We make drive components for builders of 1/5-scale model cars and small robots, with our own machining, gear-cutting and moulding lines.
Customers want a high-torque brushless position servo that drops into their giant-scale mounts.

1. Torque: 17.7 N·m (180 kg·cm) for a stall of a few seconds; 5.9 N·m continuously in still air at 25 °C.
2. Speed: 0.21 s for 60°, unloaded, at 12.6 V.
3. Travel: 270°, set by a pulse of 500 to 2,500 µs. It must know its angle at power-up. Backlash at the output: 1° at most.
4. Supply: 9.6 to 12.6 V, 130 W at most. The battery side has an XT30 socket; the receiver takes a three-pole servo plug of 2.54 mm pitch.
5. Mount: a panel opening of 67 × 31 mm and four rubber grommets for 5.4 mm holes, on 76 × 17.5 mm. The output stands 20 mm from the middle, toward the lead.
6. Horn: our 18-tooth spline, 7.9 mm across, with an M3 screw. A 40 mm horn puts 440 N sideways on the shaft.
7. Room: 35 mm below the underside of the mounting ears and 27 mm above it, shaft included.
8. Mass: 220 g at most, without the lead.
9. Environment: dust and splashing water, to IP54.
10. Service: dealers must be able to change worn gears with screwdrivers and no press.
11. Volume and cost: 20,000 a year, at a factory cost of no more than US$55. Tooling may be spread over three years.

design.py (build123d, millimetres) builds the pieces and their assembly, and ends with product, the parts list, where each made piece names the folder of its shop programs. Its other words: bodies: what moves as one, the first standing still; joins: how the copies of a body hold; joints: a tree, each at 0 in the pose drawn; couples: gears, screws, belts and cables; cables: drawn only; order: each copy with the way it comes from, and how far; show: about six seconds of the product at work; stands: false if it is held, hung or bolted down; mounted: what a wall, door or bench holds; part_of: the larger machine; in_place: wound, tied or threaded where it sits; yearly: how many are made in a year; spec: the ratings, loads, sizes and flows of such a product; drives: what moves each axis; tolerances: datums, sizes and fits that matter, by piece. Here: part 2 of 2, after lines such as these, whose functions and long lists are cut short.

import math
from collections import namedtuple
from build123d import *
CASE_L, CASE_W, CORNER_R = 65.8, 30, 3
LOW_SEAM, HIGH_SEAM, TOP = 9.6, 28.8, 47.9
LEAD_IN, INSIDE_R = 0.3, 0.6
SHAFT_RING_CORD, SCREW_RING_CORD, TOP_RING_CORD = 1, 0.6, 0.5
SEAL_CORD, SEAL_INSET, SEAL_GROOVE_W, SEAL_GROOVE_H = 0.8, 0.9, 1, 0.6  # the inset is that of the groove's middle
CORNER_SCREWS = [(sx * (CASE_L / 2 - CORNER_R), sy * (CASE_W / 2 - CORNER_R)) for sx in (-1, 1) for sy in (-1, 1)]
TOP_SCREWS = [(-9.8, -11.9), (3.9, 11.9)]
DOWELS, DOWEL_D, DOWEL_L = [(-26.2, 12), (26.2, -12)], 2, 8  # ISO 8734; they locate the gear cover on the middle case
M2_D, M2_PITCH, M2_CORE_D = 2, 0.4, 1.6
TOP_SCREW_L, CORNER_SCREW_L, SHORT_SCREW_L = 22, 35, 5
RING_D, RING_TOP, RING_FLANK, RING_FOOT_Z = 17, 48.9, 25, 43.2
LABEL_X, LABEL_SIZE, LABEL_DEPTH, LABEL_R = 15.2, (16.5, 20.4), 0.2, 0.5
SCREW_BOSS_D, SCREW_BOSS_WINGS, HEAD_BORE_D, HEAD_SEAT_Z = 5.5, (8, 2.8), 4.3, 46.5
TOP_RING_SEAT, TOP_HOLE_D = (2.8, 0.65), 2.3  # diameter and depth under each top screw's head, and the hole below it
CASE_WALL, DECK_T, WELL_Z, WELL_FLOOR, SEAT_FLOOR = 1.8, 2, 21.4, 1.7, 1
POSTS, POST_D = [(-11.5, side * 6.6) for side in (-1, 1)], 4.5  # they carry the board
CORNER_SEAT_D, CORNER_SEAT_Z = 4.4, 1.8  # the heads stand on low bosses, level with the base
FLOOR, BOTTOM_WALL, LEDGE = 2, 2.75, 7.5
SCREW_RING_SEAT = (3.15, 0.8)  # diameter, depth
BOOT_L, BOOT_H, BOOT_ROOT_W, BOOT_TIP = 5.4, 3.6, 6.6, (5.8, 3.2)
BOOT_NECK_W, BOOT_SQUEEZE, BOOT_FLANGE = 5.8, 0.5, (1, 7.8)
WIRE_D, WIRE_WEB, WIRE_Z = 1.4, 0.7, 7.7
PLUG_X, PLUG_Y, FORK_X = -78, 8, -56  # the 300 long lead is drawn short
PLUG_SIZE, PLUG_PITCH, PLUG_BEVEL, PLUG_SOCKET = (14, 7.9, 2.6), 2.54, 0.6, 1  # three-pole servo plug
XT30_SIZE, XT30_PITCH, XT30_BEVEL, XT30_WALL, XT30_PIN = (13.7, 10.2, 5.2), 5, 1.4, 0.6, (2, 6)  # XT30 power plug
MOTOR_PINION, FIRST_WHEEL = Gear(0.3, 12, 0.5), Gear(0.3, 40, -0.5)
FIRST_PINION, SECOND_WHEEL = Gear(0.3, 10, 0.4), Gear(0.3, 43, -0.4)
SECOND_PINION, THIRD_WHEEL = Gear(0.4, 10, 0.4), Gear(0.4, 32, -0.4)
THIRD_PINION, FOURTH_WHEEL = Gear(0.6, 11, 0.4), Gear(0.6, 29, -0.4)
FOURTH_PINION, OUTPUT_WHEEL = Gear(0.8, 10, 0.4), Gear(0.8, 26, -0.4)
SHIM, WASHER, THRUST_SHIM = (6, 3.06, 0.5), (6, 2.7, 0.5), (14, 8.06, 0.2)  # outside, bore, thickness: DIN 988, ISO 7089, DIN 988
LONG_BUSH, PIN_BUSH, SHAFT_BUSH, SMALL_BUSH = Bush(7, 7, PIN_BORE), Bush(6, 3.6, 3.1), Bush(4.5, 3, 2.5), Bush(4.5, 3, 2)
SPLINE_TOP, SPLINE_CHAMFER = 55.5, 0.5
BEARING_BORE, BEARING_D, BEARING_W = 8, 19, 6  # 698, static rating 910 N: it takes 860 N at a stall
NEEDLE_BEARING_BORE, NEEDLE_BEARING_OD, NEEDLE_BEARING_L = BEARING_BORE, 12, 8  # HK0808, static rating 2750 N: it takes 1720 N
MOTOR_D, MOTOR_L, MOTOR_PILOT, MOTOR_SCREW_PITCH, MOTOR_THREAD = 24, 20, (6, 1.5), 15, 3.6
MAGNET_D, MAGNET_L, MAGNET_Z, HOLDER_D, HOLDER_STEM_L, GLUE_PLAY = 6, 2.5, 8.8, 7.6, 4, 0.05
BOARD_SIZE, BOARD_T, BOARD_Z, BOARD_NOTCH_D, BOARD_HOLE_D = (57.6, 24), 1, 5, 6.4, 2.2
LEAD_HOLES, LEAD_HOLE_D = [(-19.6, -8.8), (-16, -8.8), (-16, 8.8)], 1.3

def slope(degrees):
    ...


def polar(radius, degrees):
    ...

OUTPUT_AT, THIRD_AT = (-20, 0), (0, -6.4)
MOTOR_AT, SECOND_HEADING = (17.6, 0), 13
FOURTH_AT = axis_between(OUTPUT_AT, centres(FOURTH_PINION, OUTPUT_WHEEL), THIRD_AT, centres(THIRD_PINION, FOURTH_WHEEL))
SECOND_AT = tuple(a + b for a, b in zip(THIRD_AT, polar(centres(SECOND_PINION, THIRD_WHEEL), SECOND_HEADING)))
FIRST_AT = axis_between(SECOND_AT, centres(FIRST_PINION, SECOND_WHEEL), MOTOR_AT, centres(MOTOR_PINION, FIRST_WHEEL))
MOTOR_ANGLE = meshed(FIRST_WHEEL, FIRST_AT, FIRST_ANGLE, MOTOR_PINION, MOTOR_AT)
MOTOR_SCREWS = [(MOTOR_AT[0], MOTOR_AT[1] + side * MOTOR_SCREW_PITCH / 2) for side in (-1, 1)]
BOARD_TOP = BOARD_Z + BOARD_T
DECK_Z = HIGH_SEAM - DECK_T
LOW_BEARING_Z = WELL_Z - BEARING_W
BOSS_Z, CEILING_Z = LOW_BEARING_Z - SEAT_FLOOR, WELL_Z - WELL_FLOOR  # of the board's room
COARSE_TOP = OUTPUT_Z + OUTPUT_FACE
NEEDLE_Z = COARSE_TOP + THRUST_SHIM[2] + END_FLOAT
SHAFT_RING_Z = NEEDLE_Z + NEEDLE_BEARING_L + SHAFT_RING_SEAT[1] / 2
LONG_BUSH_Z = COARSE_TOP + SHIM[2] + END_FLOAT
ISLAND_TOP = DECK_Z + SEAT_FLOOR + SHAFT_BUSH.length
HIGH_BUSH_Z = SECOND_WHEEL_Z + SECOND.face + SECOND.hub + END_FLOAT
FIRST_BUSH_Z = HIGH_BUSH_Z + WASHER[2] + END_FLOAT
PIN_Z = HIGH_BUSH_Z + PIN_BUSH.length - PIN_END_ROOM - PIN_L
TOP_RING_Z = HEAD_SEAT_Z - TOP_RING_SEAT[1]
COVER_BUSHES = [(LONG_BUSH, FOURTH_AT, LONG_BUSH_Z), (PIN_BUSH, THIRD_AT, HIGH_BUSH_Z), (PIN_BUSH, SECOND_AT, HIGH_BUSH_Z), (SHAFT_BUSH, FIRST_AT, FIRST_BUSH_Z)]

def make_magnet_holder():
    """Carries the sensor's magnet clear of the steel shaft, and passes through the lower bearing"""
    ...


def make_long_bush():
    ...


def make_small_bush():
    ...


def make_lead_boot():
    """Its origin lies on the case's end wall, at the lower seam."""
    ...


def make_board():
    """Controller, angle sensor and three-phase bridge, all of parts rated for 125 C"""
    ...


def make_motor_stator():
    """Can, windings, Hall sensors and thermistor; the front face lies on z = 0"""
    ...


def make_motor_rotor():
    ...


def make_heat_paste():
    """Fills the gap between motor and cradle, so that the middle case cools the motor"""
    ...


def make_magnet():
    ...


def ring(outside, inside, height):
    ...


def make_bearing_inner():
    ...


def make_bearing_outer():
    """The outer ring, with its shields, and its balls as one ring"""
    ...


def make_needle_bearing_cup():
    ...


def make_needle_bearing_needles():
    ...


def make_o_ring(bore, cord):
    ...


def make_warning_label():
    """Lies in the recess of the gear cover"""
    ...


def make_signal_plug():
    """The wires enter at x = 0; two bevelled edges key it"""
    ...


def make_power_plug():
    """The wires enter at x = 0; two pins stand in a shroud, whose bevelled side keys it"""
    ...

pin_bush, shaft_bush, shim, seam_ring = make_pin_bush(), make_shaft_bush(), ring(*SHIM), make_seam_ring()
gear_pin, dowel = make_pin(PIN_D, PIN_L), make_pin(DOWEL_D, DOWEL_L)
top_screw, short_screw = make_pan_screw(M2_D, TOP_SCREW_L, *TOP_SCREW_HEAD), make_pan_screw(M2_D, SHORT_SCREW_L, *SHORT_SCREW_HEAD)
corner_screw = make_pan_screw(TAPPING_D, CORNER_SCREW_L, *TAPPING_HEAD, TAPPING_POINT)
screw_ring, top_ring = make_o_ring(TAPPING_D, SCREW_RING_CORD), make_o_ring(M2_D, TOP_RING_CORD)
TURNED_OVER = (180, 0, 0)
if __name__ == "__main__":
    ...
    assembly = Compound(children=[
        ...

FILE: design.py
        Location((*MOTOR_AT, DECK_Z)) * make_motor_stator(),  # Motor stator-1
        Location((*MOTOR_AT, DECK_Z), MOTOR_ANGLE) * make_motor_rotor(),  # Motor rotor-1
        Location((*MOTOR_AT, CEILING_Z + LEAD_IN)) * make_heat_paste(),  # Heat paste-1
        Location((*OUTPUT_AT, MAGNET_Z)) * make_magnet_holder(),  # Magnet holder-1
        Location((*OUTPUT_AT, MAGNET_Z)) * make_magnet(),  # Sensor magnet-1
        Location((*OUTPUT_AT, LOW_BEARING_Z)) * make_bearing_inner(),  # Bearing inner ring-1
        Location((*OUTPUT_AT, LOW_BEARING_Z)) * make_bearing_outer(),  # Bearing outer ring-1
        Location((*OUTPUT_AT, NEEDLE_Z)) * make_needle_bearing_cup(),  # Needle bearing cup-1
        Location((*OUTPUT_AT, NEEDLE_Z)) * make_needle_bearing_needles(),  # Needle bearing needles-1
        Location((*OUTPUT_AT, COARSE_TOP)) * ring(*THRUST_SHIM),  # Thrust shim-1
        Location((*FOURTH_AT, LONG_BUSH_Z)) * make_long_bush(),  # Long bush-1
        *[Location((*at, HIGH_BUSH_Z)) * pin_bush for at in (THIRD_AT, SECOND_AT)],  # Pin bush
        Location((*SECOND_AT, ISLAND_TOP), TURNED_OVER) * shaft_bush,  # Shaft bush-1
        Location((*FIRST_AT, FIRST_BUSH_Z)) * shaft_bush,  # Shaft bush-2
        Location((*FIRST_AT, ISLAND_TOP), TURNED_OVER) * make_small_bush(),  # Small bush-1
        *[Location((*at, PIN_Z)) * gear_pin for at in (FOURTH_AT, THIRD_AT)],  # Gear pin
        *[Location((*at, HIGH_SEAM - DOWEL_L / 2)) * dowel for at in DOWELS],  # Dowel
        Location((*FOURTH_AT, WELL_Z)) * shim,  # Shim-1
        Location((*THIRD_AT, WELL_Z)) * shim,  # Shim-2
        Location((*FOURTH_AT, COARSE_TOP)) * shim,  # Shim-3
        Location((*FIRST_AT, HIGH_BUSH_Z)) * ring(*WASHER),  # Thrust washer-1
        Location((0, 0, BOARD_Z)) * make_board(),  # Control board-1
        Location((-CASE_L / 2, 0, LOW_SEAM)) * make_lead_boot(),  # Lead boot-1
        Location((PLUG_X, -PLUG_Y, 0)) * make_power_plug(),  # Power plug-1
        Location((PLUG_X, PLUG_Y, 0)) * make_signal_plug(),  # Signal plug-1
        Location((LABEL_X, 0, TOP - LABEL_DEPTH)) * make_warning_label(),  # Warning label-1
        *[Location((0, 0, z)) * seam_ring for z in (LOW_SEAM + SEAL_GROOVE_H / 2, HIGH_SEAM - SEAL_GROOVE_H / 2)],  # Seam ring
        Location((*OUTPUT_AT, SHAFT_RING_Z)) * make_o_ring(BEARING_BORE, SHAFT_RING_CORD),  # Shaft ring-1
        *[Location((*at, CORNER_SEAT_Z + SCREW_RING_SEAT[1] / 2)) * screw_ring for at in CORNER_SCREWS],  # Screw ring
        *[Location((*at, TOP_RING_Z + TOP_RING_SEAT[1] / 2)) * top_ring for at in TOP_SCREWS],  # Top screw ring
        *[Location((*at, CORNER_SEAT_Z), TURNED_OVER) * corner_screw for at in CORNER_SCREWS],  # Corner screw
        *[Location((*at, HEAD_SEAT_Z)) * top_screw for at in TOP_SCREWS],  # Top screw, thread lock
        *[Location((*at, HIGH_SEAM)) * short_screw for at in MOTOR_SCREWS],  # Motor screw, thread lock
        *[Location((*at, BOARD_Z), TURNED_OVER) * short_screw for at in POSTS],  # Board screw, thread lock
    ])


def copies(name, *numbers):
    return [f"{name}-{n}" for n in numbers]


def put(names, way, travel):
    return {"put": names if isinstance(names, list) else [names], "from": [0, 0, way], "travel": travel}


def gear_axis(name, at):
    return {"name": name, "type": "hinge", "on": "case", "moves": name, "at": [*at, HIGH_SEAM], "axis": [0, 0, 1]}


def mesh(follows, drive, small, large, between):
    return {"follows": follows, "drive": drive, "ratio": -large.teeth / small.teeth, "between": between}


def feature(at, z, size, position):
    return {"at": [*at, z], "size": size, "position": position}


def wire(colour, *points):
    return {"d": WIRE_D, "finish": colour, "through": [["case", list(at), list(way)] for at, way in points]}


def past_holder(angle, fall):
    """A point that leads a wire round the turning magnet holder, half its thickness clear, falling at this angle."""
    x, y = polar(HOLDER_D / 2 + WIRE_D, angle)
    return (OUTPUT_AT[0] + x, OUTPUT_AT[1] + y, WIRE_Z + WIRE_D / 2), (*polar(1, angle - 90), -slope(fall))


def lead_wire(k, colour, slant, socket, *by):
    """From its hole in the board, in an arch that passes the magnet at this slant, by these points, through the boot, and on to its socket in a plug."""
    (x, y), (dx, dy) = LEAD_HOLES[k], polar(1, slant)
    lane, end, bend = (k - 1) * WIRE_D, -CASE_L / 2, 3.2 * WIRE_D
    return wire(
        colour, ((x, y, BOARD_TOP), (0, 0, 1)), ((x + bend * dx, y + bend * dy, BOARD_TOP + bend), (dx, dy, 0)), *by,
        *[((along, lane, WIRE_Z), (-1, 0, 0)) for along in (end + BOTTOM_WALL + BOOT_FLANGE[0], end - BOOT_L, FORK_X)], (socket, (-1, 0, 0)))


HOUSING = {"material": "PA6-GF30", "finish": "#25292d plastic"}
GEAR_STEEL = {"material": "case-hardening steel 16MnCr5", "finish": "steel"}
BRASS = {"material": "brass C360", "finish": "brass"}
ALUMINIUM = "aluminium 6061-T6"
BROWN, RED, ORANGE = "#5a3226 plastic", "#c8281e plastic", "#f08a1c plastic"
POWER_MINUS, POWER_PLUS = ((PLUG_X, side * XT30_PITCH / 2 - PLUG_Y, XT30_SIZE[2] / 2) for side in (-1, 1))
SIGNAL_MINUS, SIGNAL_IN = ((PLUG_X, PLUG_Y + side * PLUG_PITCH, PLUG_SIZE[2] / 2) for side in (-1, 1))
MOTOR = ("brushless motor 24 x 20, 12.6 V, 3.5 A rated, 12.5 A peak, 15000 rpm, 0.027 N m rated, 0.1 N m peak, 0.7 ohm, "
         "shaft 2 h6 with a flat, Hall sensors, winding thermistor, plastic end cap, two ball bearings, "
         "samarium-cobalt magnets, for surroundings of 110 C")
NEEDLE_BEARING = "drawn cup needle bearing HK0808, 8 x 12 x 8"
HARD_PIN = {"material": "hardened steel, 60 HRC", "finish": "ground steel"}
MOTOR_SCREW, TOP_SCREW, BOARD_SCREW = "Motor screw, thread lock", "Top screw, thread lock", "Board screw, thread lock"
STAGES = ("First", "Second", "Third", "Fourth")
CASE_BUSHES, UPPER_BUSHES = ["Shaft bush-1", "Small bush-1"], ["Long bush-1", *copies("Pin bush", 1, 2), "Shaft bush-2"]
STALL_TORQUE, TRAVEL, HORN_L = 17.7, 270, 40
MOULDED_POSITION = 0.14

product = {
    "name": "Giant-scale brushless servo, 180 kg cm",
    "yearly": 20000,
    "part_of": "robot joint or radio-controlled car, whose battery and receiver feed it",
    "pieces": {
        "Gear cover": {"folder": "gear_cover", **HOUSING},
        "Middle case": {"folder": "middle_case", "material": ALUMINIUM, "finish": "#22262a anodised"},
        "Bottom cover": {"folder": "bottom_cover", **HOUSING},
        "Output gear": {"folder": "output_gear", **GEAR_STEEL, "finish": "nickel"},
        "Fourth pinion": {"folder": "fourth_pinion", **GEAR_STEEL},
        "Fourth wheel": {"folder": "fourth_wheel", **GEAR_STEEL},
        "Third pinion": {"folder": "third_pinion", **GEAR_STEEL},
        "Third wheel": {"folder": "third_wheel", **GEAR_STEEL},
        "Second pinion": {"folder": "second_pinion", **GEAR_STEEL},
        "Second wheel": {"folder": "second_wheel", **GEAR_STEEL},
        "First pinion": {"folder": "first_pinion", **GEAR_STEEL},
        "First wheel": {"folder": "first_wheel", **GEAR_STEEL},
        "Motor pinion": {"folder": "motor_pinion", **GEAR_STEEL},
        "Long bush": {"folder": "long_bush", **BRASS},
        "Pin bush": {"folder": "pin_bush", **BRASS},
        "Shaft bush": {"folder": "shaft_bush", **BRASS},
        "Small bush": {"folder": "small_bush", **BRASS},
        "Magnet holder": {"folder": "magnet_holder", "material": ALUMINIUM, "finish": "aluminium"},
        "Control board": {"folder": "control_board", "material": "FR4", "finish": "green plastic"},
        "Lead boot": {"folder": "lead_boot", "material": "rubber HNBR", "finish": "black rubber"},
        "Motor stator": {"bought": MOTOR, "material": "steel", "finish": "zinc steel", "grams": 34, "threads": [
            {"male": False, "d": M2_D, "pitch": M2_PITCH, "from": [0, side * MOTOR_SCREW_PITCH / 2, 0], "to": [0, side * MOTOR_SCREW_PITCH / 2, -MOTOR_THREAD]} for side in (-1, 1)]},
        "Motor rotor": {"bought": MOTOR, "material": "steel", "finish": "steel", "grams": 12},
        "Heat paste": {"bought": "silicone heat-sink paste, 1.5 W/m K", "material": "silicone", "finish": "white rubber", "grams": 0.6},
        "Sensor magnet": {"bought": "neodymium disc magnet 6 x 2.5, N35SH, magnetised across its diameter", "material": "NdFeB", "finish": "nickel", "grams": 0.5},
        "Bearing inner ring": {"bought": "BEARING 698"},
        "Bearing outer ring": {"bought": "BEARING 698"},
        "Needle bearing cup": {"bought": NEEDLE_BEARING, "material": "case-hardened sheet steel", "finish": "steel", "grams": 1.49},
        "Needle bearing needles": {"bought": NEEDLE_BEARING, "material": "bearing steel 100Cr6 needles in a steel cage", "finish": "ground steel", "grams": 1.22},
        "Gear pin": {"bought": "hardened dowel pin 3 m6 x 30, steel, ISO 8734", **HARD_PIN, "grams": 1.65},
        "Dowel": {"bought": "hardened dowel pin 2 m6 x 8, steel, ISO 8734", **HARD_PIN, "grams": 0.2},
        "Shim": {"bought": "shim ring 3 x 6 x 0.5, steel, DIN 988", "material": "steel", "finish": "steel", "grams": 0.08},
        "Thrust shim": {"bought": "shim ring 8 x 14 x 0.2, steel, DIN 988", "material": "steel", "finish": "steel", "grams": 0.16},
        "Thrust washer": {"bought": "ISO7089 M2.5"},
        "Seam ring": {"bought": "O-ring 56 x 0.8, HNBR", "material": "rubber HNBR", "finish": "black rubber", "grams": 0.1},
        "Shaft ring": {"bought": "ORING 8x1", "material": "rubber HNBR"},
        "Screw ring": {"bought": "ORING 2.2x0.6", "material": "rubber HNBR"},
        "Top screw ring": {"bought": "ORING 2x0.5", "material": "rubber HNBR"},
        "Warning label": {"bought": "self-adhesive polyester label 16.1 x 20 x 0.15, printed with the hot-surface sign ISO 7010 W017", "material": "polyester PET", "finish": "yellow plastic", "grams": 0.07},
        # Both are long case screws, past their standards' tables and plain under the head, where their rings seal; threads are listed in full
        "Corner screw": {"bought": "TAPPING 2.2x35", "finish": "nickel"},
        TOP_SCREW: {"bought": "small-head pan screw M2 x 22, cross recess, JIS B 1111", "material": "steel", "finish": "nickel", "grams": 0.55, "threads": [
            {"male": True, "d": M2_D, "pitch": M2_PITCH, "from": [0, 0, 0], "to": [0, 0, -TOP_SCREW_L]}]},
        MOTOR_SCREW: {"bought": "ISO7045 M2x5"},
        BOARD_SCREW: {"bought": "ISO7045 M2x5"},
        "Power plug": {"bought": "keyed power plug XT30U-M, 2 poles, 15 A, 12 V DC, soldered on its 20 AWG lead, which is insulated for 125 C", "material": "PA6", "finish": "yellow plastic", "grams": 0.9},
        "Signal plug": {"bought": "keyed servo plug for signal and ground, 3 poles, 2.54 pitch, crimped on its lead", "material": "PA6", "finish": "black plastic", "grams": 0.5},
    },
    "bodies": {
        "case": ["Middle case-1"],
        "output": ["Output gear-1", "Magnet holder-1", "Sensor magnet-1", "Bearing inner ring-1", "Thrust shim-1"],
        "fourth gear": ["Fourth pinion-1", "Fourth wheel-1", "Shim-3"],
        "third gear": ["Third pinion-1", "Third wheel-1"],
        "second gear": ["Second pinion-1", "Second wheel-1"],
        "first gear": ["First pinion-1", "First wheel-1", "Thrust washer-1"],
        "rotor": ["Motor rotor-1", "Motor pinion-1"],
    },
    "joins": [
        *[[f"{stage} wheel-1", f"{stage} pinion-1", "weld"] for stage in STAGES],  # by laser, without filler, while they are soft
        ["Motor pinion-1", "Motor rotor-1", "glue"],
        *[[name, "Middle case-1", "press"] for name in (*CASE_BUSHES, *copies("Gear pin", 1, 2), *copies("Dowel", 1, 2), "Bearing outer ring-1")],
        *[[name, "Gear cover-1", "press"] for name in (*UPPER_BUSHES, "Needle bearing cup-1")],
        ["Magnet holder-1", "Output gear-1", "glue"],
        ["Sensor magnet-1", "Magnet holder-1", "glue"],
        ["Warning label-1", "Gear cover-1", "glue"],
        ["Control board-1", "Motor stator-1", "solder"],
        ["Heat paste-1", "Middle case-1", "glue"],  # it only clings in the cradle, and the motor draws out of it
    ],
    "joints": [
        {**gear_axis("output", OUTPUT_AT), "range": [-TRAVEL / 2, TRAVEL / 2]},  # the controller's; the sensor reads all round, so there is no stop
        gear_axis("fourth gear", FOURTH_AT),
        gear_axis("third gear", THIRD_AT),
        gear_axis("second gear", SECOND_AT),
        gear_axis("first gear", FIRST_AT),
        gear_axis("rotor", MOTOR_AT),
    ],
    "couples": [
        mesh("fourth gear", "output", FOURTH_PINION, OUTPUT_WHEEL, ["Fourth pinion-1", "Output gear-1"]),
        mesh("third gear", "fourth gear", THIRD_PINION, FOURTH_WHEEL, ["Third pinion-1", "Fourth wheel-1"]),
        mesh("second gear", "third gear", SECOND_PINION, THIRD_WHEEL, ["Second pinion-1", "Third wheel-1"]),
        mesh("first gear", "second gear", FIRST_PINION, SECOND_WHEEL, ["First pinion-1", "Second wheel-1"]),
        mesh("rotor", "first gear", MOTOR_PINION, FIRST_WHEEL, ["Motor pinion-1", "First wheel-1"]),
    ],
    # 0.1 N m x 314 x 0.7 for teeth and bushes gives 22 N m, which the controller limits to the stall torque, at 10 A. 15000 rpm / 314 gives 0.21 s for 60 degrees.
    # "rated" takes 3.5 A when hot and makes 13 W of heat, about 78 K in still air. At a stall the winding's thermistor cuts the current back to that within a few seconds.
    # Near 110 C at the board's thermistor R7 the controller lowers the current to stay below that, and goes on steering.
    "drives": [{"joint": "output", "by": ["Motor stator-1", "Motor rotor-1"], "rated": 5.9, "peak": STALL_TORQUE, "speed": 286, "brake": False}],
    # Supply: 9.6 to 12.6 V from a fused three-cell pack, 3.5 A at rated torque and 10 A at most, by the XT30 plug and the red and brown wires to J1.
    #   It feeds the bridge Q1 to Q6 and its gate driver U2. There is no stop input: a stop cuts this supply.
    # Logic: 3.3 V, 35 mA, from the regulator U3, for the controller U1, the shunt amplifier U4, the angle sensor U5 and the Hall sensors.
    # Motor: three phase pins soldered into J2, driven by Q1 to Q6 (30 V, 35 A); six pins of Hall sensors and thermistor soldered into J3, read by U1.
    # Angle: U5, on the board under the output's magnet, read by U1. Command: the orange wire to J1, 500 to 2500 microseconds, timed by U1;
    #   a short brown wire from the XT30 plug gives the signal plug its ground.
    "cables": [
        lead_wire(0, BROWN, 138, POWER_MINUS),
        lead_wire(1, RED, 146, POWER_PLUS, past_holder(208, 10)),
        lead_wire(2, ORANGE, -150, SIGNAL_IN),
        wire(BROWN, ((*POWER_MINUS[:2], WIRE_D / 2), (1, 0, 0)), ((PLUG_X + PLUG_Y, -PLUG_PITCH, WIRE_D / 2), (0, 1, 0)), (SIGNAL_MINUS, (-1, 0, 0))),
    ],
    "order": [
        *[{"group": f"{stage.lower()} gear", "steps": [put(f"{stage} pinion-1", 1, 0), put(f"{stage} wheel-1", way, 8)]} for stage, way in zip(STAGES, (-1, 1, 1, -1))],
        put("Middle case-1", 1, 0),
        put([*CASE_BUSHES, *copies("Dowel", 1, 2)], 1, 8),
        put(["Bearing outer ring-1", "Bearing inner ring-1"], 1, 16),
        put(copies("Gear pin", 1, 2), 1, 16),
        {"put": ["Heat paste-1"], "in_place": "poured"},  # it is spread in the cradle
        {"group": "motor", "steps": [put(["Motor stator-1", "Motor rotor-1"], 1, 0), put("Motor pinion-1", 1, 6)]},
        put("@motor", -1, 30),
        put(copies(MOTOR_SCREW, 1, 2), 1, 10),
        put(copies("Shim", 1, 2), 1, 26),
        put("@fourth gear", 1, 26),
        put("Shim-3", 1, 10),
        put("@third gear", 1, 26),
        put("@first gear", 1, 20),
        put("@second gear", 1, 20),
        put("Thrust washer-1", 1, 6),
        {"group": "output", "steps": [put("Output gear-1", 1, 0), put("Magnet holder-1", -1, 6), put("Sensor magnet-1", -1, 4)]},
        put("@output", 1, 40),
        put("Thrust shim-1", 1, 20),
        put("Seam ring-2", 1, 30),
        {"group": "cover", "steps": [
            put("Gear cover-1", 1, 0),
            put(UPPER_BUSHES, -1, 20),
            put("Shaft ring-1", -1, 22),
            put(["Needle bearing cup-1", "Needle bearing needles-1"], -1, 20)]},
        put("@cover", 1, 30),
        put(copies("Top screw ring", 1, 2), 1, 4),
        put(copies(TOP_SCREW, 1, 2), 1, 30),
        put("Warning label-1", 1, 8),
        # From here on the servo lies upside down. The board comes with its lead, boot and plugs; it is screwed to its posts, then the motor's pins are soldered.
        put("Seam ring-1", -1, 8),
        put("Control board-1", -1, 8),
        put(copies(BOARD_SCREW, 1, 2), -1, 8),
        put("Lead boot-1", -1, 8),
        put("Bottom cover-1", -1, 12),
        put(copies("Screw ring", 1, 2, 3, 4), -1, 4),
        put(copies("Corner screw", 1, 2, 3, 4), -1, 38),
        put(["Power plug-1", "Signal plug-1"], 1, 8),  # they hang on the lead
    ],
    "show": [
        {"move": {"output": TRAVEL / 2}, "seconds": 1.2},
        {"move": {"output": -TRAVEL / 2}, "seconds": 2.2},
        {"move": {"output": -45}, "seconds": 0.9},
        {"move": {"output": 45}, "seconds": 0.9},
        {"move": {"output": 0}, "seconds": 0.8},
    ],
    # The middle case's seats are cut in one set-up. The cover's are all on the core, whose pins are corrected after the first shots.
    "tolerances": {
        "Gear cover": {"features": [
            feature(OUTPUT_AT, NEEDLE_Z + NEEDLE_BEARING_L / 2, [-0.05, 0.05], MOULDED_POSITION),
            feature(OUTPUT_AT, SHAFT_RING_Z, [-0.05, 0.05], MOULDED_POSITION),
            feature(DOWELS[0], HIGH_SEAM + DOWEL_L / 4, [-0.04, 0.04], MOULDED_POSITION),
            *[feature(at, z + sizes.length / 2, [-0.05, 0.05], MOULDED_POSITION) for sizes, at, z in COVER_BUSHES]]},
        "Middle case": {"features": [
            feature(OUTPUT_AT, LOW_BEARING_Z + BEARING_W / 2, "H6", 0.03),
            feature(MOTOR_AT, DECK_Z + DECK_T / 2, "H7", 0.03),
            *[feature(at, (PIN_Z + WELL_Z) / 2, "H7", 0.03) for at in (FOURTH_AT, THIRD_AT)],
            *[feature(at, ISLAND_TOP - SHAFT_BUSH.length / 2, "H8", 0.03) for at in (SECOND_AT, FIRST_AT)],
            *[feature(at, HIGH_SEAM - DOWEL_L / 4, "H7", 0.03) for at in DOWELS]]},
    },
    "spec": {"grams": 180, "volts": 12.6, "watts": 130, "mates": [["Output gear-1", "M3"]], "loads": [
        {"joint": "output", "newton_metres": STALL_TORQUE},
        {"on": "Output gear-1", "newtons": round(1000 * STALL_TORQUE / HORN_L), "way": [0, 1, 0], "at": [*OUTPUT_AT, (RING_TOP + SPLINE_TOP) / 2]}]},
    # In use it is screwed down by its ears.
    "stands": False,
    "mounted": ["Gear cover-1"],
}
